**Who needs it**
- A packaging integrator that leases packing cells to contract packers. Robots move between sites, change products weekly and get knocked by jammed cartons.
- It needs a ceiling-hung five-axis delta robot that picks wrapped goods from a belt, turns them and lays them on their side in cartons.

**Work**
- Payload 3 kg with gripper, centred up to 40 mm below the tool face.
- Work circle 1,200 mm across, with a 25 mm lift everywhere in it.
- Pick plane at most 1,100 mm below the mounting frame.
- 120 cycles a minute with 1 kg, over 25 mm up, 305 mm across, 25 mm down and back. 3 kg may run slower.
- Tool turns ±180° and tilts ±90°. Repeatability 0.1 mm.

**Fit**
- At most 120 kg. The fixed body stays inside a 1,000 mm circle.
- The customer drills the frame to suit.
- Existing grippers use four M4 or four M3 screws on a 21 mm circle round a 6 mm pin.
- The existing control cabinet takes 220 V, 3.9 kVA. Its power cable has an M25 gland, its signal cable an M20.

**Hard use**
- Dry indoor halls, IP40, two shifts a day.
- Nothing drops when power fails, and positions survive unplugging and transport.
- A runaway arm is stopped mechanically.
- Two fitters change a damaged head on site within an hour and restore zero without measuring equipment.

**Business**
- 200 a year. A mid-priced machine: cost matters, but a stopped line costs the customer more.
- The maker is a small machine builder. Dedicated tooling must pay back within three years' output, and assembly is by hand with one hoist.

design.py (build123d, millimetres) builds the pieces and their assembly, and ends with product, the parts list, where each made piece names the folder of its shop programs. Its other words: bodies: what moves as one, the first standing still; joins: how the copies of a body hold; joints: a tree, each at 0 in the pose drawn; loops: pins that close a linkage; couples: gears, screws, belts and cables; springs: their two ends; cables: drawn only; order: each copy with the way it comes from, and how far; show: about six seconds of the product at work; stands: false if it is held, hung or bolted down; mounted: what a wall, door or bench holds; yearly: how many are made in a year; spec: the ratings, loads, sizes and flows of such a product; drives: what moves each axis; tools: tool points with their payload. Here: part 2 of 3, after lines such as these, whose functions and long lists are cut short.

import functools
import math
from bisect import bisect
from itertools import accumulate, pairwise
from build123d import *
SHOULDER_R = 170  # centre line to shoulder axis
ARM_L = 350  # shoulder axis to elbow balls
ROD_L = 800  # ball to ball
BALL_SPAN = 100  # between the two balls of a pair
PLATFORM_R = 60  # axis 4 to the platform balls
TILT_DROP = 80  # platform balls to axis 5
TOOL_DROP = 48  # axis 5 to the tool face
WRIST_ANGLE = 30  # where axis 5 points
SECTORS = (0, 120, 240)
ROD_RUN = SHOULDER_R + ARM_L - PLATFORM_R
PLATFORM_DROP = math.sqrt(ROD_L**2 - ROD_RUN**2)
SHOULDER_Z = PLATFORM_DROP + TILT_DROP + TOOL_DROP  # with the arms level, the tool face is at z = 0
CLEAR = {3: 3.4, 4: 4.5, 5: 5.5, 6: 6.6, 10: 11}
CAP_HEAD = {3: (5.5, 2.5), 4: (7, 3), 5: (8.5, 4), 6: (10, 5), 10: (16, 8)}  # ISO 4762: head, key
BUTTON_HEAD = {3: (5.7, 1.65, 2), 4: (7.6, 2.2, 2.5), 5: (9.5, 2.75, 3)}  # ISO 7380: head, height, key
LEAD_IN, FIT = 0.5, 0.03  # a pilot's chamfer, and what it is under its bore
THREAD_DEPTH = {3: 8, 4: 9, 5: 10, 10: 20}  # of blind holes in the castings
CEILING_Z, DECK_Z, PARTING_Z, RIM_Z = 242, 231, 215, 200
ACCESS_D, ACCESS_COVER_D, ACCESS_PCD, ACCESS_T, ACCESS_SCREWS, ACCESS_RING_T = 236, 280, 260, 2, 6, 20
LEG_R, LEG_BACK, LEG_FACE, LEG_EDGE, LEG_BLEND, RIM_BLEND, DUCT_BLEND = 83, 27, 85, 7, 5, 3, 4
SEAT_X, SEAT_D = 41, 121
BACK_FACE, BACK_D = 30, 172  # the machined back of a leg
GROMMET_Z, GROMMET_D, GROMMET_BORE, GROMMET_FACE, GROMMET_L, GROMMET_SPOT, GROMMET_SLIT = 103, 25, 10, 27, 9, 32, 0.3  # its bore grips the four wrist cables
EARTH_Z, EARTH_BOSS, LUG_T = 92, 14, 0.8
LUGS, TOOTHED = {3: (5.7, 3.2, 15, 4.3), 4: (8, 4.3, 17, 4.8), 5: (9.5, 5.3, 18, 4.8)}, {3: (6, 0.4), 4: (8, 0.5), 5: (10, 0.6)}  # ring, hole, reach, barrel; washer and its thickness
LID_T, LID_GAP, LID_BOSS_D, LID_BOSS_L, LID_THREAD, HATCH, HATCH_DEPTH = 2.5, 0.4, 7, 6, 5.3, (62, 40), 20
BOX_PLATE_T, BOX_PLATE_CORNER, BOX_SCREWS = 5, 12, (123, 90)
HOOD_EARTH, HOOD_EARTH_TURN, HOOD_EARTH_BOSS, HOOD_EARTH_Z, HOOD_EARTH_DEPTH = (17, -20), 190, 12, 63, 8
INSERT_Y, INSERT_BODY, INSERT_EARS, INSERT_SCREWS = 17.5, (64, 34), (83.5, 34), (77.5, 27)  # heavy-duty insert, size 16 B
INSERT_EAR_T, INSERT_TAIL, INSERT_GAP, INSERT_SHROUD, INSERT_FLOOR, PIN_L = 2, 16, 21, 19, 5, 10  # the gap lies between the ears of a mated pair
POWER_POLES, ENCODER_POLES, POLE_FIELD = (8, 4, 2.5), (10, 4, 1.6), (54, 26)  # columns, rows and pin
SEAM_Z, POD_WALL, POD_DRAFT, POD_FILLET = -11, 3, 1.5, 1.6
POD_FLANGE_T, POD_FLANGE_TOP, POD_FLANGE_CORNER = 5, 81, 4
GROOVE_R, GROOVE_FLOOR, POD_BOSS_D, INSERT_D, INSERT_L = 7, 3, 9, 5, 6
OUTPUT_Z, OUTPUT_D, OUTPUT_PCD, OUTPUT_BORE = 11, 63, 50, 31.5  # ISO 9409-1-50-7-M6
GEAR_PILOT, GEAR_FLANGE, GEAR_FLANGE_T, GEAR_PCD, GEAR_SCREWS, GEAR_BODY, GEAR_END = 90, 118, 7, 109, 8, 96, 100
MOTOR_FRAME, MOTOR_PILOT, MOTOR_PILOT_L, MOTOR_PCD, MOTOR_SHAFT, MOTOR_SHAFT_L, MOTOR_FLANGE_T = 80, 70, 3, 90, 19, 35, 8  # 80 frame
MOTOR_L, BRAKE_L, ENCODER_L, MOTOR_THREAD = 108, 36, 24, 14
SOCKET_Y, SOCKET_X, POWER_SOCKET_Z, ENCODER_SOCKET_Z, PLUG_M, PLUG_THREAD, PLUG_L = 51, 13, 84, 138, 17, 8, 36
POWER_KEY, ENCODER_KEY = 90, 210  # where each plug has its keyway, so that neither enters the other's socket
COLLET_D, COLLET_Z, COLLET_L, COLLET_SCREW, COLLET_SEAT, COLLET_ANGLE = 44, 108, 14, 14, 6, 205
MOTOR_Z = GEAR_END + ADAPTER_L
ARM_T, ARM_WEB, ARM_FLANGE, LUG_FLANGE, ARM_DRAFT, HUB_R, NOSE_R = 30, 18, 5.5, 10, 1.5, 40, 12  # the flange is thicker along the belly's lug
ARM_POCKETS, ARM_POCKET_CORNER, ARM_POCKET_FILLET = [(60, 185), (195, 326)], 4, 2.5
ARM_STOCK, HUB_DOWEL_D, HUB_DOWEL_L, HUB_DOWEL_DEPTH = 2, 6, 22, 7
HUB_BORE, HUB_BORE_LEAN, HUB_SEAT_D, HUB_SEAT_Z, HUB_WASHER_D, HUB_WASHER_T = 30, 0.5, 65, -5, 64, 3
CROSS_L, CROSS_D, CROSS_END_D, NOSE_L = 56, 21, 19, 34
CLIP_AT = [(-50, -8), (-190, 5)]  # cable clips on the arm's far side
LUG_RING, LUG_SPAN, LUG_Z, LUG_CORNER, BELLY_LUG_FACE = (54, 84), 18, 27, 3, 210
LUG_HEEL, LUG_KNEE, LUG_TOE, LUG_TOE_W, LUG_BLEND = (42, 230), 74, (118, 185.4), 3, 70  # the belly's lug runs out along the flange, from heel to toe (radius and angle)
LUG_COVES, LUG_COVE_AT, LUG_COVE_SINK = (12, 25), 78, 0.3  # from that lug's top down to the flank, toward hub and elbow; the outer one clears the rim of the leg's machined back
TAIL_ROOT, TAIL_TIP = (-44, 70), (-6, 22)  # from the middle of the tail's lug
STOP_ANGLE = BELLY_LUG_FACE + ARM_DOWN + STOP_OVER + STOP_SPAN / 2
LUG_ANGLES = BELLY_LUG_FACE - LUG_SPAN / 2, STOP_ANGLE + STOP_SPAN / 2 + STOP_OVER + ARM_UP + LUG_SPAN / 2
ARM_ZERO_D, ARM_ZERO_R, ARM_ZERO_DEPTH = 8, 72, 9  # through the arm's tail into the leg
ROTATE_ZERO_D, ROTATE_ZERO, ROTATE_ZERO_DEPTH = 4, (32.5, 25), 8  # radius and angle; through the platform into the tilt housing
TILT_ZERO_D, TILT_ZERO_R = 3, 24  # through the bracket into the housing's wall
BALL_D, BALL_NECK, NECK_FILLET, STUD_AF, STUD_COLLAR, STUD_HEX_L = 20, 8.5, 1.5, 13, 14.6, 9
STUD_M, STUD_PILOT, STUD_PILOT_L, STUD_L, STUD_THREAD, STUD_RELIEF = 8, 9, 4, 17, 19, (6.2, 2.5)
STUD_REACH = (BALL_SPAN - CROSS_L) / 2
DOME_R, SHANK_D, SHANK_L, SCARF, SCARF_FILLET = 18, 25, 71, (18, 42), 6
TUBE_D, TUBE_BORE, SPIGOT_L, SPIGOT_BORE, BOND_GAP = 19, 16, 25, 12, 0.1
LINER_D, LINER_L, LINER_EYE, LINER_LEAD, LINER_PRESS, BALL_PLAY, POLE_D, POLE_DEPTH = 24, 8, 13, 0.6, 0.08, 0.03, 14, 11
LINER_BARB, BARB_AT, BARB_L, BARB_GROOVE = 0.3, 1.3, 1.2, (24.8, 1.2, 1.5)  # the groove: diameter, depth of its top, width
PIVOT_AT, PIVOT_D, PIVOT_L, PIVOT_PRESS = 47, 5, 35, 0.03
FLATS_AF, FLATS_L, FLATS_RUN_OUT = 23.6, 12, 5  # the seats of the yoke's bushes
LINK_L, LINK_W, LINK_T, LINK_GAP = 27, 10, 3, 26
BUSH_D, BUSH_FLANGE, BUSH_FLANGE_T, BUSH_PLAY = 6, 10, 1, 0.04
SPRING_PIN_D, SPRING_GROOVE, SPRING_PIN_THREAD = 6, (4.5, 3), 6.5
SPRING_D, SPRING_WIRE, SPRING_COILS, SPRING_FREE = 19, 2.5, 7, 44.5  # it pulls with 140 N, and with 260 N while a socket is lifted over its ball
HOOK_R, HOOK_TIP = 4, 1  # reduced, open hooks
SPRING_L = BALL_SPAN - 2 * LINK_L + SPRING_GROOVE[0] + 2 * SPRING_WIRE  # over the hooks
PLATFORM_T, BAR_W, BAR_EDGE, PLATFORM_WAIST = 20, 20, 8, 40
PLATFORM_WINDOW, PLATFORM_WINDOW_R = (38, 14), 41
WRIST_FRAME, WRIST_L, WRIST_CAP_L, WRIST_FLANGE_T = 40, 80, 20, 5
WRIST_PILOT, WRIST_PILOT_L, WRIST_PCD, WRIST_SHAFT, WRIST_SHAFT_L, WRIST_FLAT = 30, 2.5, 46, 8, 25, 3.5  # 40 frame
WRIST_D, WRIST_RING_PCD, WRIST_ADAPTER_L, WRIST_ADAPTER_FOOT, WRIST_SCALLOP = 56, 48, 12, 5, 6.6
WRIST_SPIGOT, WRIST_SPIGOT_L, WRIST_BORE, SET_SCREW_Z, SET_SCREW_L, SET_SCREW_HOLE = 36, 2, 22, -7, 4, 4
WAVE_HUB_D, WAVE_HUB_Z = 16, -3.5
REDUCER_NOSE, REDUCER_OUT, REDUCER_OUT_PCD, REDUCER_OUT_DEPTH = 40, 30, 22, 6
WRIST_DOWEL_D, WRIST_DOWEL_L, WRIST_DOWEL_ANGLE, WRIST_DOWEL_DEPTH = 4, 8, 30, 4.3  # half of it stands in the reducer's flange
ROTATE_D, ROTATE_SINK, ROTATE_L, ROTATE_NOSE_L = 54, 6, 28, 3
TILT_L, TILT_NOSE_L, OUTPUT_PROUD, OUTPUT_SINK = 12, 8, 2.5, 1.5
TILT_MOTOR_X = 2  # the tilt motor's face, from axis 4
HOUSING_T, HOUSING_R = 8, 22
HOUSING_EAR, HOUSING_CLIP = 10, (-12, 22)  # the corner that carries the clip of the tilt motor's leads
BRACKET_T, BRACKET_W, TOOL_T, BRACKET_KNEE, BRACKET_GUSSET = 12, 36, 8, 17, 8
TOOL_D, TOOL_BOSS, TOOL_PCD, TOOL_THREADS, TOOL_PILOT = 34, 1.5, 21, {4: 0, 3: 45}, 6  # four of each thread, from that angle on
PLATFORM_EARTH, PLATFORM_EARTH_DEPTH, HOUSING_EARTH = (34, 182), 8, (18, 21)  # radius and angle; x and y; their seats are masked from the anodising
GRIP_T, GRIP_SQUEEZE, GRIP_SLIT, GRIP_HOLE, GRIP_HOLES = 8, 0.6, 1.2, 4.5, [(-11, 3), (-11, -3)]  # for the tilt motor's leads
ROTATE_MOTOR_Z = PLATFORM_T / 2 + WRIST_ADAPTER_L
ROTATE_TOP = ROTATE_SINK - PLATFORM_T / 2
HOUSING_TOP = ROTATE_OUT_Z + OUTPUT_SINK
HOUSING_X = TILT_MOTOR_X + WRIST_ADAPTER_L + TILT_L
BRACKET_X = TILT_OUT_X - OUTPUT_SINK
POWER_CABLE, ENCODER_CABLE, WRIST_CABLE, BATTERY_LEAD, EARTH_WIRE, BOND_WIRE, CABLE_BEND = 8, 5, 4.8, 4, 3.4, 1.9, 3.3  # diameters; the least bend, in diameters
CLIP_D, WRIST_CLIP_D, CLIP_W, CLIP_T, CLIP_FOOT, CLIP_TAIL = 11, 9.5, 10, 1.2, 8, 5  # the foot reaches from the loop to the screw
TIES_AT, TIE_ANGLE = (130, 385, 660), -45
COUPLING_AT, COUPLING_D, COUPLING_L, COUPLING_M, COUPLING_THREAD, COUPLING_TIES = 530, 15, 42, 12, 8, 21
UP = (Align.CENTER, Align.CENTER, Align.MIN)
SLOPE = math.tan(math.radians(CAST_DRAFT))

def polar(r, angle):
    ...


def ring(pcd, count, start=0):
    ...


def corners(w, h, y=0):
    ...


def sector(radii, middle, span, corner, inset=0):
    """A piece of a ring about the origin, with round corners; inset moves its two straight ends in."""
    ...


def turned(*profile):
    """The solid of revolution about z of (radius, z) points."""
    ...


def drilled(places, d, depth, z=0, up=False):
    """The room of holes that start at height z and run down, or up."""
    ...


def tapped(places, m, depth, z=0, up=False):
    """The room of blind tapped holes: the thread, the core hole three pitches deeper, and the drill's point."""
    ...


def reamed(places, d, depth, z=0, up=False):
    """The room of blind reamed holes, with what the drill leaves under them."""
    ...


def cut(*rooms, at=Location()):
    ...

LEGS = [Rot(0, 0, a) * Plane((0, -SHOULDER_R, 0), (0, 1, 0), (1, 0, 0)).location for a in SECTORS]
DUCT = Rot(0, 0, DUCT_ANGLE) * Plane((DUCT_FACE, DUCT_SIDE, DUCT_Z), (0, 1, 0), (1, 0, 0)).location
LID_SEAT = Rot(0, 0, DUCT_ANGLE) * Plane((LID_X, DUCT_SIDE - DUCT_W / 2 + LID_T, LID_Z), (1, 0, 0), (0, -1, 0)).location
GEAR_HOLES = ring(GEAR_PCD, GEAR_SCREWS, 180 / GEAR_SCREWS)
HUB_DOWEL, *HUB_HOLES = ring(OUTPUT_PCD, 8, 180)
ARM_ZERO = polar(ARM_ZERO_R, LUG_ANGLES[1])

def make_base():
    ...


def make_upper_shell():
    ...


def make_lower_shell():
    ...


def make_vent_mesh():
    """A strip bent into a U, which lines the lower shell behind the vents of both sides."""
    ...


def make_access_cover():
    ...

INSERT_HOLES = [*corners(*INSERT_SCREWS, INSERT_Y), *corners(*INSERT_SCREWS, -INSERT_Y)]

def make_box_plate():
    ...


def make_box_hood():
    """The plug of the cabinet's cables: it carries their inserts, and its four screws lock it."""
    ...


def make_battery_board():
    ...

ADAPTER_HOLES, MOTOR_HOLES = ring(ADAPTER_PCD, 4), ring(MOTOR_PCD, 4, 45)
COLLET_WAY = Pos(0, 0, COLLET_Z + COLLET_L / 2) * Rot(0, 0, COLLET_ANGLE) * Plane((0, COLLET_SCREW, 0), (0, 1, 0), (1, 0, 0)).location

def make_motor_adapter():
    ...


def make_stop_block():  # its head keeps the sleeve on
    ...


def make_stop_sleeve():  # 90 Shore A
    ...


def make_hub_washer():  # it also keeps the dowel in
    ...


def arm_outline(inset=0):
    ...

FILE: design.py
def arm_half():
    """The casting on one side of its parting."""
    lean, face = math.tan(math.radians(ARM_DRAFT)), ARM_T / 2
    with BuildPart() as p:
        loft([arm_outline(), Pos(0, 0, face) * arm_outline(face * lean)], ruled=True)
        for near, far in ARM_POCKETS:
            with BuildSketch(Plane.XY.offset(ARM_WEB / 2), mode=Mode.PRIVATE) as pocket:
                add(arm_outline((LUG_FLANGE if near < LUG_TOE[0] else ARM_FLANGE) + 0.5))
                with Locations((-(near + far) / 2, 0)):
                    Rectangle(far - near, 4 * HUB_R, mode=Mode.INTERSECT)
                fillet(pocket.vertices(), ARM_POCKET_CORNER)
            with BuildPart(mode=Mode.SUBTRACT) as hollow:
                extrude(pocket.sketch, amount=face, dir=(0, 0, 1), taper=-ARM_DRAFT - 0.5)
                fillet(hollow.edges().group_by(Axis.Z)[0], ARM_POCKET_FILLET)
        add(Pos(-ARM_L, 0) * turned((0, 0), (NOSE_R + 0.2, 0), (NOSE_R - 0.2, NOSE_L / 2 - 1), (CROSS_D / 2, NOSE_L / 2 + 0.5), (CROSS_END_D / 2, CROSS_L / 2 + ARM_STOCK), (0, CROSS_L / 2 + ARM_STOCK)))
        cut(turned((0, 0), (HUB_BORE / 2, 0), (HUB_BORE / 2 + HUB_BORE_LEAN, face), (0, face)))
    return p.part


def belly_lug():
    """It stands on the flange that takes the arm's side bending, so it runs out into belly and flank in wide blends."""
    (near, far), (inner, outer), back, flank = LUG_RING, LUG_COVES, BELLY_LUG_FACE - LUG_SPAN, ARM_T / 2 - LUG_COVE_SINK
    root, tip, toe = Vector(polar(near, BELLY_LUG_FACE)), Vector(polar(far, BELLY_LUG_FACE)), Vector(polar(*LUG_TOE))
    with BuildPart() as p:
        with BuildSketch() as plan:
            with BuildLine():
                Polyline(tip, root, polar(*LUG_HEEL), polar(LUG_HEEL[0], back), polar(LUG_KNEE, back), toe + (0, LUG_TOE_W), toe)
                RadiusArc(toe, tip, LUG_BLEND)
            make_face()
            fillet(plan.vertices().sort_by_distance(root)[0], inner)
            fillet(plan.vertices().sort_by_distance(tip)[0], LUG_CORNER)
        extrude(amount=LUG_Z, taper=ARM_DRAFT)
        with BuildSketch(Plane.XZ):
            with Locations((near, flank)):
                RectangleRounded(3 * inner, 3 * inner, inner, align=(Align.MAX, Align.MIN))
            with Locations((LUG_COVE_AT, flank)):
                RectangleRounded(3 * outer, 3 * outer, outer, align=Align.MIN)
        revolve(axis=Axis.Z, mode=Mode.SUBTRACT)
    return p.part


@functools.cache
def arm_casting():
    with BuildPart() as p:
        add(arm_half())
        mirror(about=Plane.XY)
        with BuildSketch() as tail:
            (fore, aft), root, tip = TAIL_TIP, HUB_R - 2, LUG_RING[1] - LUG_CORNER
            outline = [(root, TAIL_ROOT[0]), (LUG_RING[0] + LUG_CORNER, fore), (tip, fore), (tip, aft), (root, TAIL_ROOT[1]), (HUB_R / 2, 0)]
            Polygon(*(polar(r, LUG_ANGLES[1] + angle) for r, angle in outline), align=None)
            fillet(tail.vertices().sort_by(Axis.Y)[-1], 3 * LUG_CORNER)
        extrude(amount=ARM_T / 2, taper=ARM_DRAFT)
        extrude(sector(LUG_RING, LUG_ANGLES[1], LUG_SPAN, LUG_CORNER), amount=LUG_Z, dir=(0, 0, 1), taper=ARM_DRAFT)
        add(belly_lug())
        floor, r = HUB_SEAT_Z - ARM_STOCK, HUB_SEAT_D / 2 - ARM_STOCK
        cut(turned((0, floor), (r - 0.5, floor), (r, -ARM_T / 2), (0, -ARM_T / 2)))
    return p.part


def stud_seat():
    """The room for a ball stud, under z = 0."""
    r = STUD_PILOT / 2
    return [turned((0, 0), (r + 0.3, 0), (r, -0.3), (r, -STUD_PILOT_L - 1), (0, -STUD_PILOT_L - 1)), *tapped([(0, 0)], STUD_M, STUD_THREAD)]


ELBOW_SEATS = [Pos(-ARM_L, 0, s * CROSS_L / 2) * Rot(90 - 90 * s, 0, 0) for s in (-1, 1)]


def make_upper_arm():
    with BuildPart() as p:
        add(arm_casting())
        for seat in ELBOW_SEATS:
            cut(drilled([(0, 0)], 2 * CROSS_D, 5, up=True), at=seat)
            for room in stud_seat():
                cut(room, at=seat)
        r, face = OUTPUT_D / 2, ARM_T / 2
        cut(turned((0, OUTPUT_Z), (r, OUTPUT_Z), (r, face - LEAD_IN), (r + LEAD_IN, face), (0, face)), drilled([(0, 0)], HUB_SEAT_D, ARM_T, HUB_SEAT_Z))
        cut(drilled(HUB_HOLES, CLEAR[6], ARM_T, face), drilled([HUB_DOWEL], HUB_DOWEL_D, ARM_T, face), tapped(CLIP_AT, 4, THREAD_DEPTH[4], -face, up=True))
        cut(drilled([ARM_ZERO], ARM_ZERO_D, LUG_Z, LUG_Z))
    return p.part


# ================================================================ ball joints and rods
def stud_shank_profile():
    m, pilot, (relief, relief_l) = STUD_M / 2, (STUD_PILOT - FIT) / 2, STUD_RELIEF
    return [(0, -STUD_L), (m - 1, -STUD_L), (m, 1 - STUD_L), (m, -STUD_PILOT_L - relief_l), (relief / 2, -STUD_PILOT_L - relief_l), (relief / 2, -STUD_PILOT_L),
            (pilot - 0.3, -STUD_PILOT_L), (pilot, 0.3 - STUD_PILOT_L), (pilot, 0), (STUD_COLLAR / 2, 0)]


def stud_section():
    with BuildSketch() as s:
        Polygon(*stud_shank_profile(), (STUD_COLLAR / 2, STUD_HEX_L - 1), (BALL_NECK / 2, STUD_HEX_L + 1), (BALL_NECK / 2, STUD_REACH), (0, STUD_REACH), align=None)
        with Locations((0, STUD_REACH)):
            Circle(BALL_D / 2)
        split(bisect_by=Plane.YZ)
        fillet([v for v in s.vertices() if abs(v.X - BALL_NECK / 2) < 0.01 and v.Y > 0], NECK_FILLET)
    return s.sketch


def make_ball_stud():
    with BuildPart() as p:
        revolve(Plane.XZ * stud_section(), axis=Axis.Z)
        with BuildSketch():
            Circle(STUD_COLLAR)
            RegularPolygon(STUD_AF / 2, 6, major_radius=False, mode=Mode.SUBTRACT)
        extrude(amount=STUD_HEX_L, mode=Mode.SUBTRACT)
    return p.part


SPIGOT_D, SPIGOT_END, SPIGOT_DEPTH = TUBE_BORE - 2 * BOND_GAP, SHANK_L + SPIGOT_L, 36
SOCKET = Plane((0, 0, 0), (0, 0, 1), (1, 0, 0)).location


def rod_shank_profile():
    r, spigot = SHANK_D / 2, SPIGOT_D / 2
    return [(0, 0), (r, 0), (r, SHANK_L - 0.5), (r - 0.5, SHANK_L), (spigot, SHANK_L), (spigot, SPIGOT_END - 1), (spigot - 0.6, SPIGOT_END), (0, SPIGOT_END)]


def make_rod_end():
    """The ball's centre is the origin; the socket opens toward +x, the tube lies along +z."""
    r = SHANK_D / 2
    with BuildPart() as p:
        Sphere(DOME_R)
        add(turned(*rod_shank_profile()))
        with BuildSketch(Plane.XZ) as scarf:  # the scarf lets the rod lean toward the ball stud
            Polygon((0, -DOME_R - 1), (0, SCARF[0]), (2 * r, 2 * SCARF[1] - SCARF[0]), (2 * r, -DOME_R - 1), align=None)
            fillet(scarf.vertices().group_by(Axis.X)[0].sort_by(Axis.Y)[-1], SCARF_FILLET)
        extrude(amount=DOME_R + 1, both=True, mode=Mode.SUBTRACT)
        cut(turned((0, 0), (LINER_D / 2 + 0.3, 0), (LINER_D / 2, -0.3), (LINER_D / 2, -LINER_L), (POLE_D / 2, -LINER_L), (POLE_D / 2, -POLE_DEPTH), (0, -POLE_DEPTH)), at=SOCKET)
        groove, top, wide = BARB_GROOVE
        cut(drilled([(0, 0)], groove, wide, -top), at=SOCKET)
        floor = SPIGOT_END - SPIGOT_DEPTH
        cut(turned((0, SPIGOT_END), (SPIGOT_BORE / 2, SPIGOT_END), (SPIGOT_BORE / 2, floor), (0, floor - SPIGOT_BORE / 2 * math.tan(math.radians(20)))))
        with BuildSketch(Plane.YZ):
            with Locations(*[(side * (FLATS_AF / 2 + FLATS_RUN_OUT), PIVOT_AT) for side in (-1, 1)]):
                SlotCenterToCenter(FLATS_L, 2 * FLATS_RUN_OUT, rotation=90)
        extrude(amount=r, both=True, mode=Mode.SUBTRACT)
        with Locations(Plane.XZ * Pos(0, PIVOT_AT)):
            Cylinder((PIVOT_D - PIVOT_PRESS) / 2, 2 * SHANK_D, mode=Mode.SUBTRACT)
    return p.part


LINER_SEAT = BALL_D / 2 + BALL_PLAY + LINER_PRESS / 2  # the press closes it in to the ball's play


def make_socket_liner():
    r = (LINER_D + LINER_PRESS) / 2
    with BuildPart() as p:
        add(turned((LINER_EYE / 2, 0), (r, 0), (r, -BARB_AT), (r + LINER_BARB, -BARB_AT), (r, -BARB_AT - BARB_L), (r, LINER_LEAD - LINER_L), (r - LINER_LEAD, -LINER_L), (LINER_EYE / 2, -LINER_L)))
        Sphere(LINER_SEAT, mode=Mode.SUBTRACT)
    return p.part


def yoke_link_outline(eye=BUSH_D):
    with BuildSketch() as s:
        SlotCenterPoint((LINK_L / 2, 0), (0, 0), LINK_W)
        Circle(eye / 2, mode=Mode.SUBTRACT)
        with Locations((LINK_L, 0)):
            Circle(CLEAR[3] / 2, mode=Mode.SUBTRACT)
    return s.sketch


def make_yoke_link():
    with BuildPart() as p:
        extrude(yoke_link_outline(), amount=LINK_T)
    return p.part


def make_spring_pin():
    r, end, (groove, wide) = SPRING_PIN_D / 2, LINK_GAP / 2, SPRING_GROOVE
    with BuildPart() as p:
        add(turned((0, -end), (r - 0.3, -end), (r, 0.3 - end), (r, -wide / 2), (groove / 2, -wide / 2), (groove / 2, wide / 2), (r, wide / 2), (r, end - 0.3), (r - 0.3, end), (0, end)))
        cut(tapped([(0, 0)], 3, SPRING_PIN_THREAD, end), tapped([(0, 0)], 3, SPRING_PIN_THREAD, -end, up=True))
    return p.part


def make_rod_spring():
    r, centre, coils = (SPRING_D - SPRING_WIRE) / 2, SPRING_WIRE / 2 + HOOK_R, (SPRING_FREE - (SPRING_COILS + 1) * SPRING_WIRE) / 2
    root = coils + SPRING_WIRE / 2
    lean = math.degrees(math.atan2(root - centre, r) - math.acos(HOOK_R / math.hypot(r, root - centre)))
    with BuildPart() as p:
        with BuildLine(Plane.XZ) as hook:
            Line((-HOOK_R, centre + HOOK_TIP), (-HOOK_R, centre))
            bow = CenterArc((0, centre), HOOK_R, 180, 180 + lean)
            Line(bow @ 1, (r, root))
        with BuildSketch(Plane((-HOOK_R, 0, centre + HOOK_TIP))):
            Circle(SPRING_WIRE / 2 - 0.01)
        sweep(path=hook.line)
        mirror(about=Plane.XY.offset(SPRING_L / 2))
        add(turned(*[(r + x, SPRING_L / 2 + z) for x, z in corners(SPRING_WIRE, SPRING_L - 2 * coils)]))
    return p.part


# ================================================================ platform and wrist
WRIST_RING, WRIST_HOLES, OUTPUT_HOLES = ring(WRIST_RING_PCD, 6), ring(WRIST_PCD, 4, 45), ring(REDUCER_OUT_PCD, 6)
HOUSING_HOLES = ring(REDUCER_OUT_PCD, 6, 90)
OUTPUT_DOWEL, HOUSING_DOWEL = polar(REDUCER_OUT_PCD / 2, WRIST_DOWEL_ANGLE), polar(REDUCER_OUT_PCD / 2, WRIST_DOWEL_ANGLE + 90)
PLATFORM_ZERO = polar(ROTATE_ZERO[0], ROTATE_ZERO[1] + WRIST_ANGLE)
PLATFORM_SEATS = [Rot(0, 0, a) * Pos(s * CROSS_L / 2, -PLATFORM_R) * Rot(0, 90 * s, 0) for a in SECTORS for s in (-1, 1)]


def platform_outline():
    outer, inner, end = PLATFORM_R + BAR_W / 2, PLATFORM_R - BAR_W / 2, CROSS_L / 2
    with BuildSketch() as s:
        with BuildLine():
            for a in SECTORS:
                here = lambda x, y, more=0: Vector(x, y).rotate(Axis.Z, a + more)
                Polyline(here(-end, -inner), here(-end, -outer), here(end, -outer), here(end, -inner))
                ThreePointArc(here(end, -inner), here(0, -PLATFORM_WAIST, 60), here(-end, -inner, 120))
        make_face()
        with PolarLocations(PLATFORM_WINDOW_R, 3, -90):
            SlotOverall(*PLATFORM_WINDOW, rotation=90, mode=Mode.SUBTRACT)
    return s.sketch


def recess(d, depth):
    """The room of a centring recess under z = 0, with its lead-in."""
    return turned((0, 0), (d / 2 + 0.3, 0), (d / 2, -0.3), (d / 2, -depth), (0, -depth))


def make_platform():
    top = PLATFORM_T / 2
    with BuildPart() as p:
        extrude(platform_outline(), amount=top, both=True)
        fillet([e for e in p.edges().filter_by(GeomType.LINE) if abs(e.length - CROSS_L) < 0.01], BAR_EDGE)
        cut(Pos(0, 0, top) * recess(WRIST_SPIGOT, PLATFORM_T), drilled(WRIST_RING, CLEAR[3], PLATFORM_T, top))
        cut(recess(ROTATE_D, ROTATE_SINK), at=Pos(0, 0, -top) * Rot(180, 0, 0))
        for room in stud_seat():
            cut([seat * room for seat in PLATFORM_SEATS])
        cut(tapped([polar(*PLATFORM_EARTH)], 3, PLATFORM_EARTH_DEPTH, top), drilled([PLATFORM_ZERO], ROTATE_ZERO_D, PLATFORM_T, top))
    return p.part


def cable_grip_outline():
    with BuildSketch() as s:
        SlotOverall(*(size + GRIP_SQUEEZE for size in PLATFORM_WINDOW))
        with Locations(*GRIP_HOLES):
            Circle(GRIP_HOLE / 2, mode=Mode.SUBTRACT)
        with Locations(*[(x, 2 * y) for x, y in GRIP_HOLES]):
            Rectangle(GRIP_SLIT, PLATFORM_WINDOW[1] / 2, mode=Mode.SUBTRACT)
    return s.sketch


def make_cable_grip():
    with BuildPart() as p:
        extrude(cable_grip_outline(), amount=GRIP_T)
    return p.part


def wrist_adapter_profile():
    r, bore, pilot, spigot, c = WRIST_D / 2, WRIST_BORE / 2, WRIST_PILOT / 2, (WRIST_SPIGOT - FIT) / 2, 0.3
    foot, end, floor = -WRIST_ADAPTER_L, -WRIST_ADAPTER_L - WRIST_SPIGOT_L, -WRIST_PILOT_L - 0.5
    return [(bore, end), (spigot - c, end), (spigot, end + c), (spigot, foot), (r - c, foot), (r, foot + c), (r, -c), (r - c, 0), (pilot + c, 0), (pilot, -c), (pilot, floor), (bore, floor)]


SET_SCREW_WAY = Plane((0, 0, SET_SCREW_Z), (1, 0, 0), (0, -1, 0)).location


def make_wrist_adapter():
    with BuildPart() as p:
        add(turned(*wrist_adapter_profile()))
        with BuildSketch():  # room for the heads of the ring screws
            with PolarLocations(WRIST_RING_PCD / 2 + 5, 6):
                SlotCenterToCenter(10, WRIST_SCALLOP)
        extrude(amount=WRIST_ADAPTER_FOOT - WRIST_ADAPTER_L, mode=Mode.SUBTRACT)
        cut(drilled(WRIST_RING, CLEAR[3], WRIST_ADAPTER_L), drilled(WRIST_HOLES, 3, WRIST_ADAPTER_L))
        cut(drilled([(0, 0)], SET_SCREW_HOLE, WRIST_D, up=True), at=SET_SCREW_WAY)
    return p.part


def housing_plan():
    """The top of the tilt housing: round under axis 4, as wide as the reducer at the wall, with a corner for the cable clip."""
    w, face = WRIST_D / 2, HOUSING_X + HOUSING_T
    angle = math.degrees(math.atan2(w, HOUSING_X) + math.acos(HOUSING_R / math.hypot(w, HOUSING_X)))
    with BuildSketch() as s:
        with BuildLine():
            CenterArc((0, 0), HOUSING_R, 180, 180 - angle)
            Polyline(polar(HOUSING_R, -angle), (HOUSING_X, -w), (face, -w), (face, w), (-HOUSING_R, w), (-HOUSING_R, 0))
        make_face()
        fillet(s.vertices().group_by(Axis.Y)[-1].sort_by(Axis.X)[0], HOUSING_EAR)
    return s.sketch


def round_ended(width, reach):
    """A strap from a half round about the origin to y = reach."""
    with BuildSketch() as s:
        Circle(width / 2)
        with Locations((0, reach / 2)):
            Rectangle(width, abs(reach))
    return s.sketch


HOUSING_WALL = Plane((HOUSING_X, 0, -TILT_DROP), (0, -1, 0), (-1, 0, 0))


def make_tilt_housing():
    with BuildPart() as p:
        extrude(Plane.XY.offset(HOUSING_TOP) * housing_plan(), amount=HOUSING_T, dir=(0, 0, -1))
        extrude(HOUSING_WALL * round_ended(WRIST_D, TILT_DROP + HOUSING_TOP), amount=HOUSING_T, dir=(1, 0, 0))
        cut(Pos(0, 0, HOUSING_TOP) * recess(REDUCER_OUT, OUTPUT_SINK), drilled(HOUSING_HOLES, CLEAR[3], HOUSING_T, HOUSING_TOP))
        cut(reamed([HOUSING_DOWEL], WRIST_DOWEL_D, WRIST_DOWEL_DEPTH, HOUSING_TOP - OUTPUT_SINK), reamed([polar(*ROTATE_ZERO)], ROTATE_ZERO_D, ROTATE_ZERO_DEPTH, HOUSING_TOP),
            drilled([HOUSING_CLIP], 4, HOUSING_T, HOUSING_TOP), drilled([HOUSING_EARTH], 3, HOUSING_T, HOUSING_TOP))
        cut(recess(REDUCER_NOSE, HOUSING_T), drilled(WRIST_RING, 3, HOUSING_T), drilled([(0, -TILT_ZERO_R)], TILT_ZERO_D, HOUSING_T), at=HOUSING_WALL.location)
    return p.part


def bracket_side():
    """The tilt bracket seen across axis 5, which runs along x through the origin."""
    r, out, top = BRACKET_W / 2, BRACKET_X + BRACKET_T, TOOL_T - TOOL_DROP
    return [(BRACKET_X, r), (BRACKET_X, top + BRACKET_GUSSET), (BRACKET_X - BRACKET_GUSSET, top), (-r, top), (-r, -TOOL_DROP), (out - BRACKET_KNEE, -TOOL_DROP), (out, BRACKET_KNEE - TOOL_DROP), (out, r)]


BRACKET_FACE = Plane((BRACKET_X, 0, 0), (0, -1, 0), (-1, 0, 0))


def make_tilt_bracket():
    with BuildPart() as p:
        with BuildSketch(Plane.XZ):
            Polygon(*bracket_side(), align=None)
        extrude(amount=BRACKET_W / 2, both=True)
        extrude(BRACKET_FACE * round_ended(BRACKET_W, -TOOL_DROP), amount=2 * TOOL_DROP, both=True, mode=Mode.INTERSECT)
        extrude(Rot(0, 0, -90) * round_ended(BRACKET_W, 2 * TOOL_DROP), amount=2 * TOOL_DROP, both=True, mode=Mode.INTERSECT)
        with BuildSketch(Plane.XY.offset(-TOOL_DROP)):  # the tool face stands proud of the strap
            Circle(2 * TOOL_DROP)
            Circle(TOOL_D / 2, mode=Mode.SUBTRACT)
        extrude(amount=TOOL_BOSS, mode=Mode.SUBTRACT)
        cut(recess(REDUCER_OUT, OUTPUT_SINK), drilled(OUTPUT_HOLES, CLEAR[3], BRACKET_T), at=BRACKET_FACE.location)
        cut(reamed([OUTPUT_DOWEL], WRIST_DOWEL_D, WRIST_DOWEL_DEPTH, -OUTPUT_SINK), drilled([(0, -TILT_ZERO_R)], TILT_ZERO_D, BRACKET_T), at=BRACKET_FACE.location)
        cut(*(drilled(ring(TOOL_PCD, 4, start), m, TOOL_T, -TOOL_DROP, up=True) for m, start in TOOL_THREADS.items()), drilled([(0, 0)], TOOL_PILOT, TOOL_T, -TOOL_DROP, up=True))
    return p.part


# ================================================================ bought: shoulder gearbox and motor
GEAR_FRONT, GEAR_BEARINGS, GEAR_BEARING_L, GEAR_RING = OUTPUT_Z + 6, (22, 59), 12, 80


def make_gearbox_housing():
    r, pilot, flange, body, rear = OUTPUT_D / 2, (GEAR_PILOT - FIT) / 2, GEAR_FLANGE / 2, GEAR_BODY / 2, SEAT_X + GEAR_FLANGE_T
    front, back, recess_z = GEAR_BEARINGS[0], GEAR_BEARINGS[1] + GEAR_BEARING_L, GEAR_END - MOTOR_PILOT_L - 0.5
    with BuildPart() as p:
        add(turned((r + 0.1, GEAR_FRONT), (pilot - 1.5, GEAR_FRONT), (pilot - 0.5, GEAR_FRONT + 1), (pilot - 0.5, SEAT_X - 11), (pilot, SEAT_X - 10), (pilot, SEAT_X), (flange, SEAT_X), (flange, rear), (body, rear),
                   (body, GEAR_END), (MOTOR_PILOT / 2, GEAR_END), (MOTOR_PILOT / 2, recess_z), (15.03, recess_z), (15.03, 87), (34, 87), (34, back), (GEAR_RING / 2, back), (GEAR_RING / 2, front), (r + 0.1, front)))
        cut(drilled(GEAR_HOLES, CLEAR[5], GEAR_FLANGE_T, rear), drilled(ADAPTER_HOLES, 5, 12, GEAR_END))
    return p.part


def make_gearbox_bearing():
    r, outer = OUTPUT_D / 2 + 0.03, GEAR_RING / 2
    return turned((r, 0), (r + 3, 0), (r + 3, 1), (outer - 3, 1), (outer - 3, 0), (outer, 0), (outer, GEAR_BEARING_L), (outer - 3, GEAR_BEARING_L), (outer - 3, GEAR_BEARING_L - 1), (r + 3, GEAR_BEARING_L - 1), (r + 3, GEAR_BEARING_L), (r, GEAR_BEARING_L))


def make_gearbox_carrier():
    r, first, second = OUTPUT_D / 2 - FIT / 2, GEAR_BEARINGS[0] + GEAR_BEARING_L + 0.03, GEAR_BEARINGS[1] - 0.03
    with BuildPart() as p:
        add(turned((0, OUTPUT_Z + 6), (OUTPUT_BORE / 2, OUTPUT_Z + 6), (OUTPUT_BORE / 2, OUTPUT_Z), (r - LEAD_IN, OUTPUT_Z), (r, OUTPUT_Z + LEAD_IN), (r, first), (r + 3, first), (r + 3, second), (r, second), (r, 70), (10, 70), (10, 38), (0, 38)))
        for z, length, orbit, planet in ((40, 15, 24.8, 14.6), (70, 14, 21.2, 12)):
            with Locations((0, 0, z)), PolarLocations(orbit, 3):
                Cylinder(planet, length, align=UP)
        cut(drilled(HUB_HOLES, 6, 14, OUTPUT_Z, up=True), drilled([HUB_DOWEL], HUB_DOWEL_D, HUB_DOWEL_DEPTH, OUTPUT_Z, up=True))
    return p.part


def make_gearbox_input():
    """Sun shaft and collet."""
    end, bore = COLLET_Z + COLLET_L, MOTOR_SHAFT / 2
    with BuildPart() as p:
        add(turned((0, 40), (9, 40), (9, 85), (17, 85), (17, 86.95), (15, 86.95), (15, 96.55), (17, 96.55), (17, 99), (13, 99), (13, COLLET_Z), (COLLET_D / 2, COLLET_Z), (COLLET_D / 2, end), (bore + LEAD_IN, end), (bore, end - LEAD_IN),
                   (bore, MOTOR_Z - MOTOR_SHAFT_L - 1), (0, MOTOR_Z - MOTOR_SHAFT_L - 1)))
        with Locations(COLLET_WAY):
            Box(2 * COLLET_SCREW, COLLET_L + 6, 1.5, mode=Mode.SUBTRACT)  # the slit
        cut(drilled([(0, 0)], 9.5, 20, COLLET_SEAT, up=True), drilled([(0, 0)], CLEAR[5], COLLET_SEAT, COLLET_SEAT), drilled([(0, 0)], 5, 20), at=COLLET_WAY)
    return p.part


def frame_section(frame, pcd, channel):
    """A servo's square body, with a channel at each corner for screw and key."""
    with BuildSketch() as s:
        Rectangle(frame, frame)
        with Locations(*ring(pcd + 4 * channel * math.sqrt(2), 4, 45)):
            RectangleRounded(6 * channel, 6 * channel, channel, mode=Mode.SUBTRACT)
        chamfer([v for v in s.vertices() if max(abs(v.X), abs(v.Y)) > frame / 2 - 0.01], channel / 4)
    return s.sketch


def servo_front(frame, pcd, hole, channel, flange, length, pilot, pilot_l):
    with BuildPart() as p:
        with BuildSketch():
            Rectangle(frame, frame)
            Circle(pcd / 2 + hole, mode=Mode.INTERSECT)
        extrude(amount=flange)
        extrude(frame_section(frame, pcd, channel), amount=length)
        add(turned((0, 0), (0, -pilot_l), (pilot / 2 - 0.4, -pilot_l), ((pilot - FIT) / 2, 0.4 - pilot_l), ((pilot - FIT) / 2, 0)))
        cut(drilled(ring(pcd, 4, 45), hole, flange, flange))
    return p.part


def receptacle(x, z, foot):
    """An angled M17 socket on top of the motor, with its mouth toward the flange."""
    with BuildPart() as p:
        with Locations((x, SOCKET_Y, z)):
            Cylinder(10.5, 22, align=UP)
        with Locations((x, (MOTOR_FRAME / 2 + SOCKET_Y) / 2 - 1, z + foot)):
            Box(18, SOCKET_Y - MOTOR_FRAME / 2 + 2, 14, align=UP)
        cut(drilled([(x, SOCKET_Y)], PLUG_M, PLUG_THREAD + 2, z, up=True))
    return p.part


def make_shoulder_stator():
    with BuildPart() as p:
        add(servo_front(MOTOR_FRAME, MOTOR_PCD, CLEAR[6], 6, MOTOR_FLANGE_T, MOTOR_L, MOTOR_PILOT, MOTOR_PILOT_L))
        cut(turned((0, -5), (10.03, -5), (10.03, 16), (22.5, 16), (22.5, 20), (36, 20), (36, 26), (22.5, 26), (22.5, 88), (36, 88), (36, 94), (22.5, 94), (22.5, 98), (7.53, 98), (7.53, MOTOR_L), (0, MOTOR_L)))
        add(receptacle(-SOCKET_X, POWER_SOCKET_Z, 6))
    return p.part


def make_shoulder_brake():
    with BuildPart() as p:
        extrude(Plane.XY.offset(MOTOR_L) * frame_section(MOTOR_FRAME, MOTOR_PCD, 6), amount=BRAKE_L)
        cut(drilled([(0, 0)], 17, BRAKE_L, MOTOR_L, up=True), drilled([(0, 0)], 61, 4, MOTOR_L + 6, up=True))
    return p.part


def make_shoulder_encoder():
    z = MOTOR_L + BRAKE_L
    with BuildPart() as p:
        extrude(Plane.XY.offset(z) * frame_section(MOTOR_FRAME, MOTOR_PCD, 6), amount=ENCODER_L)
        chamfer(p.edges().group_by(Axis.Z)[-1], 1)
        add(receptacle(SOCKET_X, ENCODER_SOCKET_Z, 8))
        cut(drilled([(0, 0)], 48, ENCODER_L - 6, z, up=True))
    return p.part


def make_shoulder_rotor():
    r, brake, disc = MOTOR_SHAFT / 2, MOTOR_L + 6.3, MOTOR_L + BRAKE_L + 6
    return turned((0, -MOTOR_SHAFT_L), (r - 1, -MOTOR_SHAFT_L), (r, 1 - MOTOR_SHAFT_L), (r, -4), (10, -4), (10, 16.05), (13, 16.05), (13, 26), (22, 26), (22, 88), (11, 88), (11, 97.95), (7.5, 97.95),
                  (7.5, brake), (30, brake), (30, brake + 3.4), (7.5, brake + 3.4), (7.5, disc), (18, disc), (18, disc + 2), (0, disc + 2))

def circular_plug(key):
    with BuildPart() as p:
        add(turned((0, PLUG_THREAD), (PLUG_M / 2 - 0.6, PLUG_THREAD), (PLUG_M / 2, PLUG_THREAD - 0.6), (PLUG_M / 2, 0), (10.5, 0), (10.5, -13), (9, -14), (9, 10 - PLUG_L), (6.5, -PLUG_L), (0, -PLUG_L)))
        with Locations(Rot(0, 0, key) * Pos(PLUG_M / 2 - 2, 0, PLUG_THREAD)):
            Box(2, 2, 8, mode=Mode.SUBTRACT)  # the keyway
    return p.part


def make_motor_plug():
    return circular_plug(POWER_KEY)


def make_encoder_plug():
    return circular_plug(ENCODER_KEY)


# ================================================================ bought: wrist motors and reducers
WRIST_PLUG_Z, WRIST_PLUG_L, WRIST_PLUG_Y, WRIST_GLAND_Z, WRIST_GLAND_Y = 14, 18, 26, 74, 28


def make_wrist_stator():
    length = WRIST_L - WRIST_CAP_L
    with BuildPart() as p:
        add(servo_front(WRIST_FRAME, WRIST_PCD, CLEAR[3], 3, WRIST_FLANGE_T, length, WRIST_PILOT, WRIST_PILOT_L))
        cut(turned((0, -3), (4.03, -3), (4.03, 7), (9.8, 7), (9.8, 40), (4.03, 40), (4.03, 49), (14, 49), (14, 52), (4.03, 52), (4.03, length), (0, length)))
        with BuildSketch(Plane.XY.offset(WRIST_PLUG_Z)):
            with Locations((0, WRIST_PLUG_Y - 1.5)):
                RectangleRounded(18, 14, 3.5)
        extrude(amount=WRIST_PLUG_L)
    return p.part


def make_wrist_encoder():
    z = WRIST_L - WRIST_CAP_L
    with BuildPart() as p:
        with BuildSketch(Plane.XY.offset(z)) as cap:
            Rectangle(WRIST_FRAME - 2, WRIST_FRAME - 2)
            chamfer(cap.vertices(), 10)
        extrude(amount=WRIST_CAP_L)
        chamfer(p.edges().group_by(Axis.Z)[-1], 1)
        with Locations(Plane.XZ * Pos(0, WRIST_GLAND_Z, -WRIST_GLAND_Y)):
            Cone(3.6, 4.6, 10, align=UP)
        cut(drilled([(0, 0)], 28, WRIST_CAP_L - 6, z, up=True))
    return p.part


def make_wrist_rotor():
    r, disc = WRIST_SHAFT / 2, WRIST_L - WRIST_CAP_L + 4
    with BuildPart() as p:
        add(turned((0, -WRIST_SHAFT_L), (r - 0.5, -WRIST_SHAFT_L), (r, 0.5 - WRIST_SHAFT_L), (r, 7.05), (9.5, 7.05), (9.5, 39.95), (r, 39.95), (r, 49.3), (13.5, 49.3), (13.5, 51.7), (r, 51.7), (r, disc), (11, disc), (11, disc + 1.5), (0, disc + 1.5)))
        with Locations((0, -WRIST_FLAT - 1, -WRIST_SHAFT_L)):
            Box(WRIST_SHAFT, 2, WRIST_SHAFT_L - 4, align=UP, mode=Mode.SUBTRACT)  # the flat for the set screw
    return p.part


# A reducer's input face, the end of its flange and of its nose, from the motor's face.
ROTATE_UNIT = tuple(ROTATE_TOP - ROTATE_MOTOR_Z - d for d in (0, ROTATE_L, ROTATE_L + ROTATE_NOSE_L))
TILT_UNIT = tuple(-WRIST_ADAPTER_L - d for d in (0, TILT_L, TILT_L + TILT_NOSE_L))


def reducer_housing(unit, d):
    """Circular spline and the outer ring of the crossed roller bearing."""
    top, foot, end = unit
    r, nose, out = (d - FIT) / 2, (REDUCER_NOSE - FIT) / 2, REDUCER_OUT / 2 + 0.05
    return turned((out, end), (nose - 0.4, end), (nose, end + 0.4), (nose, foot), (r - 0.4, foot), (r, foot + 0.4), (r, top - 0.4), (r - 0.4, top), (WRIST_SPIGOT / 2, top), (WRIST_SPIGOT / 2, top - 2.3),
                  (WAVE_HUB_D / 2 + 0.03, top - 2.3), (WAVE_HUB_D / 2 + 0.03, top - 3.9), (14.45, top - 3.9), (14.45, top - 9), (out, top - 9), (out, end + 5.55), (17.03, end + 5.55), (17.03, end + 0.95), (out, end + 0.95))


def make_rotate_reducer_housing():
    with BuildPart() as p:
        add(reducer_housing(ROTATE_UNIT, ROTATE_D))
        cut(drilled(WRIST_RING, 3, 8, ROTATE_UNIT[0]))
    return p.part


def make_tilt_reducer_housing():
    with BuildPart() as p:
        add(reducer_housing(TILT_UNIT, WRIST_D))
        cut(drilled(WRIST_RING, CLEAR[3], TILT_L, TILT_UNIT[0]))
    return p.part


def reducer_output(unit):
    """Flexspline, the inner ring of the crossed roller bearing, and the flange."""
    top, _, end = unit
    r, face = (REDUCER_OUT - FIT) / 2, end - OUTPUT_PROUD
    with BuildPart() as p:
        add(turned((0, face), (r - 0.3, face), (r, face + 0.3), (r, end + 1), (17, end + 1), (17, end + 5.5), (14.4, end + 5.5), (14.4, top - 4.2), (13.9, top - 4.2), (13.9, end + 5.5), (0, end + 5.5)))
        cut(drilled(OUTPUT_HOLES, 3, REDUCER_OUT_DEPTH + 0.5, face, up=True), drilled([OUTPUT_DOWEL], WRIST_DOWEL_D, WRIST_DOWEL_L / 2, face, up=True))
    return p.part


def wave_generator(unit):
    top, hub, end = unit[0], WAVE_HUB_D / 2, min(unit[0] - 8, -WRIST_SHAFT_L - 1)
    with BuildPart() as p:
        add(turned((0, end), (hub - 2, end), (hub - 2, top - 8), (13.85, top - 8), (13.85, top - 3.95), (hub, top - 3.95), (hub, WAVE_HUB_Z), (0, WAVE_HUB_Z)))
        cut(Pos(0, 0, WAVE_HUB_Z) * recess(WRIST_SHAFT + 0.02, WRIST_SHAFT_L + WAVE_HUB_Z + 0.5))
        cut(drilled([(0, 0)], 3, hub + 1, up=True), at=SET_SCREW_WAY)
    return p.part


def make_rotate_reducer_output():
    return reducer_output(ROTATE_UNIT)


def make_tilt_reducer_output():
    return reducer_output(TILT_UNIT)


def make_rotate_wave_generator():
    return wave_generator(ROTATE_UNIT)


def make_tilt_wave_generator():
    return wave_generator(TILT_UNIT)


# ================================================================ bought: rods, wiring and fasteners
def make_rod_tube():
    with BuildPart() as p:
        with BuildSketch():
            Circle(TUBE_D / 2)
            Circle(TUBE_BORE / 2, mode=Mode.SUBTRACT)
        extrude(amount=ROD_L - 2 * SHANK_L)
    return p.part


def connector_insert(poles, pins):
    """The ears lie under z = 0. The half with pins has a shroud round them; the other half's nose enters it."""
    (columns, rows, pin), (w, h), nose = poles, INSERT_BODY, INSERT_GAP - INSERT_FLOOR - 0.5
    with BuildSketch() as contacts:
        with GridLocations(POLE_FIELD[0] / columns, POLE_FIELD[1] / rows, columns, rows):
            Circle(pin / 2 if pins else pin / 2 + 0.1)
    with BuildPart() as p:
        with BuildSketch(Plane.XY.offset(-INSERT_TAIL)):
            RectangleRounded(w, h, 2)
        extrude(amount=INSERT_TAIL + (INSERT_SHROUD if pins else INSERT_GAP - INSERT_SHROUD - 0.5))
        with BuildSketch():
            RectangleRounded(*INSERT_EARS, 2)
            with Locations(*corners(*INSERT_SCREWS)):
                Circle(CLEAR[3] / 2, mode=Mode.SUBTRACT)
        extrude(amount=-INSERT_EAR_T)
        with BuildSketch(Plane.XY.offset(INSERT_FLOOR if pins else 0)):
            RectangleRounded(*((w - 3, h - 3) if pins else (w - 3.4, h - 3.4)), 1)
            with Locations((w / 2, 6 if pins else -6)):
                Rectangle(*((7, 4) if pins else (7.4, 4.4)), mode=Mode.SUBTRACT)  # the key
        extrude(amount=nose, mode=Mode.SUBTRACT if pins else Mode.ADD)
        if pins:
            extrude(Pos(0, 0, INSERT_FLOOR) * contacts.sketch, amount=PIN_L)
        else:
            extrude(Pos(0, 0, nose) * contacts.sketch, amount=-PIN_L, mode=Mode.SUBTRACT)
    return p.part


def make_power_insert():
    return connector_insert(POWER_POLES, True)


def make_encoder_insert():
    return connector_insert(ENCODER_POLES, True)


def make_power_socket_insert():
    return connector_insert(POWER_POLES, False)


def make_encoder_socket_insert():
    return connector_insert(ENCODER_POLES, False)


def coupling_body():
    """Half the section of an M12 cable connector, from its face to the lead."""
    r = COUPLING_D / 2
    return [(r - 0.5, 0), (r, -0.5), (r, -11), (r - 1, -11), (r - 1, -13), (r, -13), (r, -28), (4, -COUPLING_L), (0, -COUPLING_L)]


def make_lead_socket():
    m, floor = COUPLING_M / 2, -COUPLING_THREAD - 1
    with BuildPart() as p:
        add(turned((0, floor), (m, floor), (m, 0), *coupling_body()))
        with Locations((0, m / 2, floor)):
            Box(1.5, 1.5, 4, align=UP)  # the key
    return p.part


def make_lead_plug():
    m = COUPLING_M / 2
    with BuildPart() as p:
        add(turned((0, 1), (m - 1.5, 1), (m - 1.5, COUPLING_THREAD), (m - 0.5, COUPLING_THREAD), (m, COUPLING_THREAD - 0.5), (m, 0), *coupling_body()))
    return p.part


def make_grommet():  # slit, so that it goes round cables that have their connectors on
    r, bore = GROMMET_D / 2, GROMMET_BORE / 2
    with BuildPart() as p:
        add(turned((bore, -2), (r + 3, -2), (r + 3, 0), (r, 0), (r, GROMMET_L), (r + 1.5, GROMMET_L), (r - 0.5, GROMMET_L + 3), (bore, GROMMET_L + 3)))
        Box(GROMMET_SLIT, GROMMET_D, 4 * GROMMET_L, align=(Align.CENTER, Align.MAX, Align.CENTER), mode=Mode.SUBTRACT)
    return p.part


@functools.cache
def make_ring_terminal(m):
    d, hole, reach, barrel = LUGS[m]
    with BuildPart() as p:
        with BuildSketch():
            Circle(d / 2)
            with Locations((reach / 4, 0)):
                Rectangle(reach / 2, 0.7 * barrel)
            Circle(hole / 2, mode=Mode.SUBTRACT)
        extrude(amount=LUG_T)
        with BuildSketch(Plane.YZ.offset(0.4 * reach)):
            with Locations((0, barrel / 2 + 0.1)):
                Circle(barrel / 2)
        extrude(amount=0.6 * reach)
    return p.part


@functools.cache
def make_toothed_washer(m):  # DIN 6797 A, pressed flat
    d, thick = TOOTHED[m]
    with BuildPart() as p:
        with BuildSketch():
            Circle(d / 2)
            Circle(LUGS[m][1] / 2, mode=Mode.SUBTRACT)
            with PolarLocations(d / 2, 8):
                Rectangle(0.24 * d, 0.16 * d, mode=Mode.SUBTRACT)
        extrude(amount=thick)
    return p.part


def make_yoke_bush():
    r, bore = BUSH_D / 2, (PIVOT_D + BUSH_PLAY) / 2
    return turned((bore, -BUSH_FLANGE_T), (BUSH_FLANGE / 2, -BUSH_FLANGE_T), (BUSH_FLANGE / 2, 0), (r, 0), (r, LINK_T - 0.3), (r - 0.15, LINK_T), (bore, LINK_T))


CLIP_TOP = 2 * CLIP_T + 0.2


def make_cable_clip(d):
    r, bend, end = (d + CLIP_T) / 2, 1 + CLIP_T / 2, d / 2 + CLIP_FOOT + CLIP_TAIL
    centre, upper = r + CLIP_T / 2, CLIP_TOP - CLIP_T / 2
    fall = math.degrees(math.asin((centre - upper - bend) / (r + bend)))
    knee = polar(r + bend, fall)[0]
    with BuildPart() as p:
        with BuildLine(Plane.XZ) as path:
            Line((end, CLIP_T / 2), (0, CLIP_T / 2))
            CenterArc((0, centre), r, -90, -270 - fall)
            CenterArc((knee, upper + bend), bend, 180 - fall, 90 + fall)
            Line((knee, upper), (end, upper))
        with BuildSketch(Plane((end, 0, CLIP_T / 2), (0, 1, 0), (-1, 0, 0))):
            Rectangle(CLIP_W, CLIP_T)
        sweep(path=path.line)
        cut(drilled([(end - CLIP_TAIL, 0)], 4.4, 5, 4))
        fillet(p.edges().filter_by(Axis.Z).group_by(Axis.X)[-1], 0.4 * CLIP_W)
    return p.part


def tie_seat(d, side):
    """Where one of two cables or couplings lies, side by side on a rod."""
    r, y = (TUBE_D + d) / 2 + 0.02, d / 2 + 0.1
    return math.sqrt(r**2 - y**2), side * y


def make_cable_tie(d):  # round a rod and its two cables or couplings
    def loop(grow):
        r, c, (x, y) = TUBE_D / 2 + grow, d / 2 + 0.02 + grow, tie_seat(d, 1)
        angle = math.degrees(math.atan2(y, x) + math.acos((r - c) / math.hypot(x, y)))
        touch = lambda s: (x + polar(c, angle)[0], s * (y + polar(c, angle)[1]))
        with BuildSketch() as s:
            with BuildLine():
                ThreePointArc(polar(r, angle), (-r, 0), polar(r, -angle))
                Line(polar(r, -angle), touch(-1))
                RadiusArc(touch(-1), (x + c, -y), -c)
                Line((x + c, -y), (x + c, y))
                RadiusArc((x + c, y), touch(1), -c)
                Line(touch(1), polar(r, angle))
            make_face()
        return s.sketch
    with BuildPart() as p:
        extrude(loop(1) - loop(0), amount=1.8, both=True)
        with Locations((tie_seat(d, 1)[0] + d / 2 + 2.5, 0, 0)):
            Box(4, 6, 6)
    return p.part


def screw(m, length, head, key, socket):
    with BuildPart() as p:
        add(turned((0, -length), (0.38 * m, -length), (m / 2, 0.12 * m - length), (m / 2, 0), *head))
        with BuildSketch(Plane.XY.offset(head[-1][1])):
            RegularPolygon(key / 2, 6, major_radius=False)
        extrude(amount=-socket, mode=Mode.SUBTRACT)
    return p.part


@functools.cache
def make_cap_screw(m, length):
    d, key = CAP_HEAD[m]
    return screw(m, length, [(d / 2, 0), (d / 2, 0.9 * m), (0.45 * d, m), (0, m)], key, 0.55 * m)


@functools.cache
def make_button_screw(m, length):
    d, k, key = BUTTON_HEAD[m]
    return screw(m, length, [(d / 2, 0), (d / 2, 0.15 * k), (0.45 * d, 0.45 * k), (0.35 * d, 0.8 * k), (0.23 * d, k), (0, k)], key, 0.6 * k)


def make_set_screw():
    return screw(3, SET_SCREW_L, [(0, 0)], 1.5, 1.6)


def make_dowel(d, length):
    return turned((0, 0), (0.4 * d, 0), (d / 2, 0.1 * d), (d / 2, length - 0.1 * d), (0.4 * d, length), (0, length))


def make_shell_insert():
    return turned((2, 0), (INSERT_D / 2, 0), (INSERT_D / 2, -INSERT_L), (2, -INSERT_L))


# ================================================================ places
FLIP = Rot(180, 0, 0)
BASE = Pos(0, 0, SHOULDER_Z)
SECTOR = [BASE * Rot(0, 0, a) for a in SECTORS]
DRIVE = [BASE * place for place in LEGS]
MOTOR = [place * Pos(0, 0, MOTOR_Z) for place in DRIVE]
POD = [place * Pos(0, -SHOULDER_R) for place in SECTOR]
BOX = BASE * DUCT
HOOD, LID = BOX * Pos(0, 0, BOX_PLATE_T), BASE * LID_SEAT
BOARD = LID * Pos(0, 0, -LID_BOSS_L) * FLIP
EARTH, HOOD_BOND = BASE * Pos(0, 0, EARTH_Z) * Rot(0, 0, -50), HOOD * Pos(*HOOD_EARTH, HOOD_EARTH_Z) * Rot(0, 0, HOOD_EARTH_TURN) * FLIP
STOPS = [place * Pos(0, 0, BACK_FACE) * Rot(0, 0, STOP_ANGLE) * FLIP for place in DRIVE]
PLATFORM = BASE * Pos(0, 0, -PLATFORM_DROP)
WRIST = PLATFORM * Rot(0, 0, WRIST_ANGLE)
TOOL = WRIST * Pos(0, 0, -TILT_DROP)
WRIST_DRIVES = ROTATE, TILT = [WRIST * Pos(0, 0, ROTATE_MOTOR_Z) * Rot(0, 0, 90), TOOL * Plane((TILT_MOTOR_X, 0, 0), (0, -1, 0), (-1, 0, 0)).location]
GRIP = SECTOR[2] * Pos(0, -PLATFORM_WINDOW_R, PLATFORM_T / 2 - GRIP_T - PLATFORM_DROP)
BONDS = [PLATFORM * Rot(0, 0, PLATFORM_EARTH[1]) * Pos(PLATFORM_EARTH[0], 0, PLATFORM_T / 2) * Rot(0, 0, 90), WRIST * Pos(*HOUSING_EARTH, HOUSING_TOP - HOUSING_T) * Rot(0, 0, 180) * FLIP]
WRIST_CLIP = WRIST * Pos(*HOUSING_CLIP, HOUSING_TOP - HOUSING_T) * FLIP * Rot(0, 0, 90)
ROD_WAY = Vector(0, ROD_RUN, -PLATFORM_DROP).normalized()
BALL_ROWS = [Vector(0, -SHOULDER_R - ARM_L, 0), Vector(0, -PLATFORM_R, -PLATFORM_DROP)]
# Rod ends: for each arm the left and the right rod, for each rod the elbow's and the platform's end.
ROD_ENDS = [sector * Plane(row + Vector(side * BALL_SPAN / 2, 0, 0), (-side, 0, 0), ROD_WAY * way).location for sector in SECTOR for side in (-1, 1) for row, way in zip(BALL_ROWS, (1, -1))]
PIVOTS = [end * Plane((0, 0, PIVOT_AT), (1, 0, 0), (0, 1, 0)).location for end in ROD_ENDS]
SPRINGS = [ROD_ENDS[4 * k + e] * Pos((BALL_SPAN - SPRING_L) / 2, 0, PIVOT_AT) * Rot(0, 90, 0) for k in range(3) for e in (0, 1)]
CLIPS = [DRIVE[2] * Pos(x, y, -ARM_T / 2) * FLIP * Rot(0, 0, 90) for x, y in CLIP_AT]
CABLED_RODS = [SECTOR[2] * Plane(BALL_ROWS[0] + Vector(side * BALL_SPAN / 2, 0, 0), (-1, 0, 0), ROD_WAY).location * Rot(0, 0, TIE_ANGLE) for side in (-1, 1)]
COUPLINGS = {name: [rod * Pos(*tie_seat(COUPLING_D, side), COUPLING_AT) for rod in CABLED_RODS] for name, side in (("Motor", -1), ("Encoder", 1))}
PLUG_SEATS = [(-SOCKET_X, SOCKET_Y, POWER_SOCKET_Z), (SOCKET_X, SOCKET_Y, ENCODER_SOCKET_Z)]


def pod_screw_seat(y, z):
    return Pos(LEG_FACE + POD_FLANGE_T - (abs(z - SEAM_Z) - 3.5) * 0.7 * SLOPE, y, z) * Rot(0, 90, 0)


def on_lug(seat, m, screw=False):
    """An earth point: the toothed washer bites into the seat, the lug lies on it, and the screw on the lug."""
    return seat * Pos(0, 0, TOOTHED[m][1] + LUG_T * screw)


def each(frames, places, z=0, turn=Location()):
    return [frame * Pos(x, y, z) * turn for frame in frames for x, y in places]


if __name__ == "__main__":
    cap, button = make_cap_screw, make_button_screw
    base, access_cover, box_plate, box_hood, battery_board = make_base(), make_access_cover(), make_box_plate(), make_box_hood(), make_battery_board()
    upper_shell, lower_shell, vent_mesh, shell_insert, motor_adapter, upper_arm, hub_washer = make_upper_shell(), make_lower_shell(), make_vent_mesh(), make_shell_insert(), make_motor_adapter(), make_upper_arm(), make_hub_washer()
    gearbox_housing, gearbox_bearing, gearbox_carrier, gearbox_input = make_gearbox_housing(), make_gearbox_bearing(), make_gearbox_carrier(), make_gearbox_input()
    stator, brake, encoder, rotor, motor_plug, encoder_plug = make_shoulder_stator(), make_shoulder_brake(), make_shoulder_encoder(), make_shoulder_rotor(), make_motor_plug(), make_encoder_plug()
    stop_block, stop_sleeve, hub_dowel, wrist_dowel = make_stop_block(), make_stop_sleeve(), make_dowel(HUB_DOWEL_D, HUB_DOWEL_L), make_dowel(WRIST_DOWEL_D, WRIST_DOWEL_L)
    clip, tie, coupling_tie, lead_socket, lead_plug = make_cable_clip(CLIP_D), make_cable_tie(WRIST_CABLE), make_cable_tie(COUPLING_D), make_lead_socket(), make_lead_plug()
    ball_stud, rod_end, liner, tube, pivot_pin = make_ball_stud(), make_rod_end(), make_socket_liner(), make_rod_tube(), make_dowel(PIVOT_D, PIVOT_L)
    yoke_link, yoke_bush, spring_pin, spring = make_yoke_link(), make_yoke_bush(), make_spring_pin(), make_rod_spring()
    wrist_adapter, wrist_stator, wrist_encoder, wrist_rotor, set_screw = make_wrist_adapter(), make_wrist_stator(), make_wrist_encoder(), make_wrist_rotor(), make_set_screw()
    assembly = Compound(children=[
        BASE * base,  # Base-1
        BASE * Pos(0, 0, DECK_Z - ACCESS_T) * access_cover,  # Access cover-1
        *[at * button(5, 12) for at in each([BASE], ring(ACCESS_PCD, ACCESS_SCREWS), DECK_Z)],  # Cover screw
        EARTH * make_toothed_washer(5),  # Toothed washer-1
        on_lug(EARTH, 5) * make_ring_terminal(5),  # Earth terminal-1
        on_lug(EARTH, 5, True) * cap(5, 10),  # Earth screw-1
        DRIVE[2] * Pos(0, GROMMET_Z, GROMMET_FACE) * make_grommet(),  # Grommet-1
        BOX * box_plate,  # Box plate-1
        *[at * button(4, 12) for at in each([BOX], corners(*BOX_SCREWS), BOX_PLATE_T)],  # Box screw
        BOX * Pos(0, -INSERT_Y) * make_power_insert(),  # Power insert-1
        BOX * Pos(0, INSERT_Y) * make_encoder_insert(),  # Encoder insert-1
        *[at * button(3, 6) for at in each([BOX], INSERT_HOLES, -INSERT_EAR_T, FLIP)],  # Insert screw
        HOOD * box_hood,  # Box hood-1
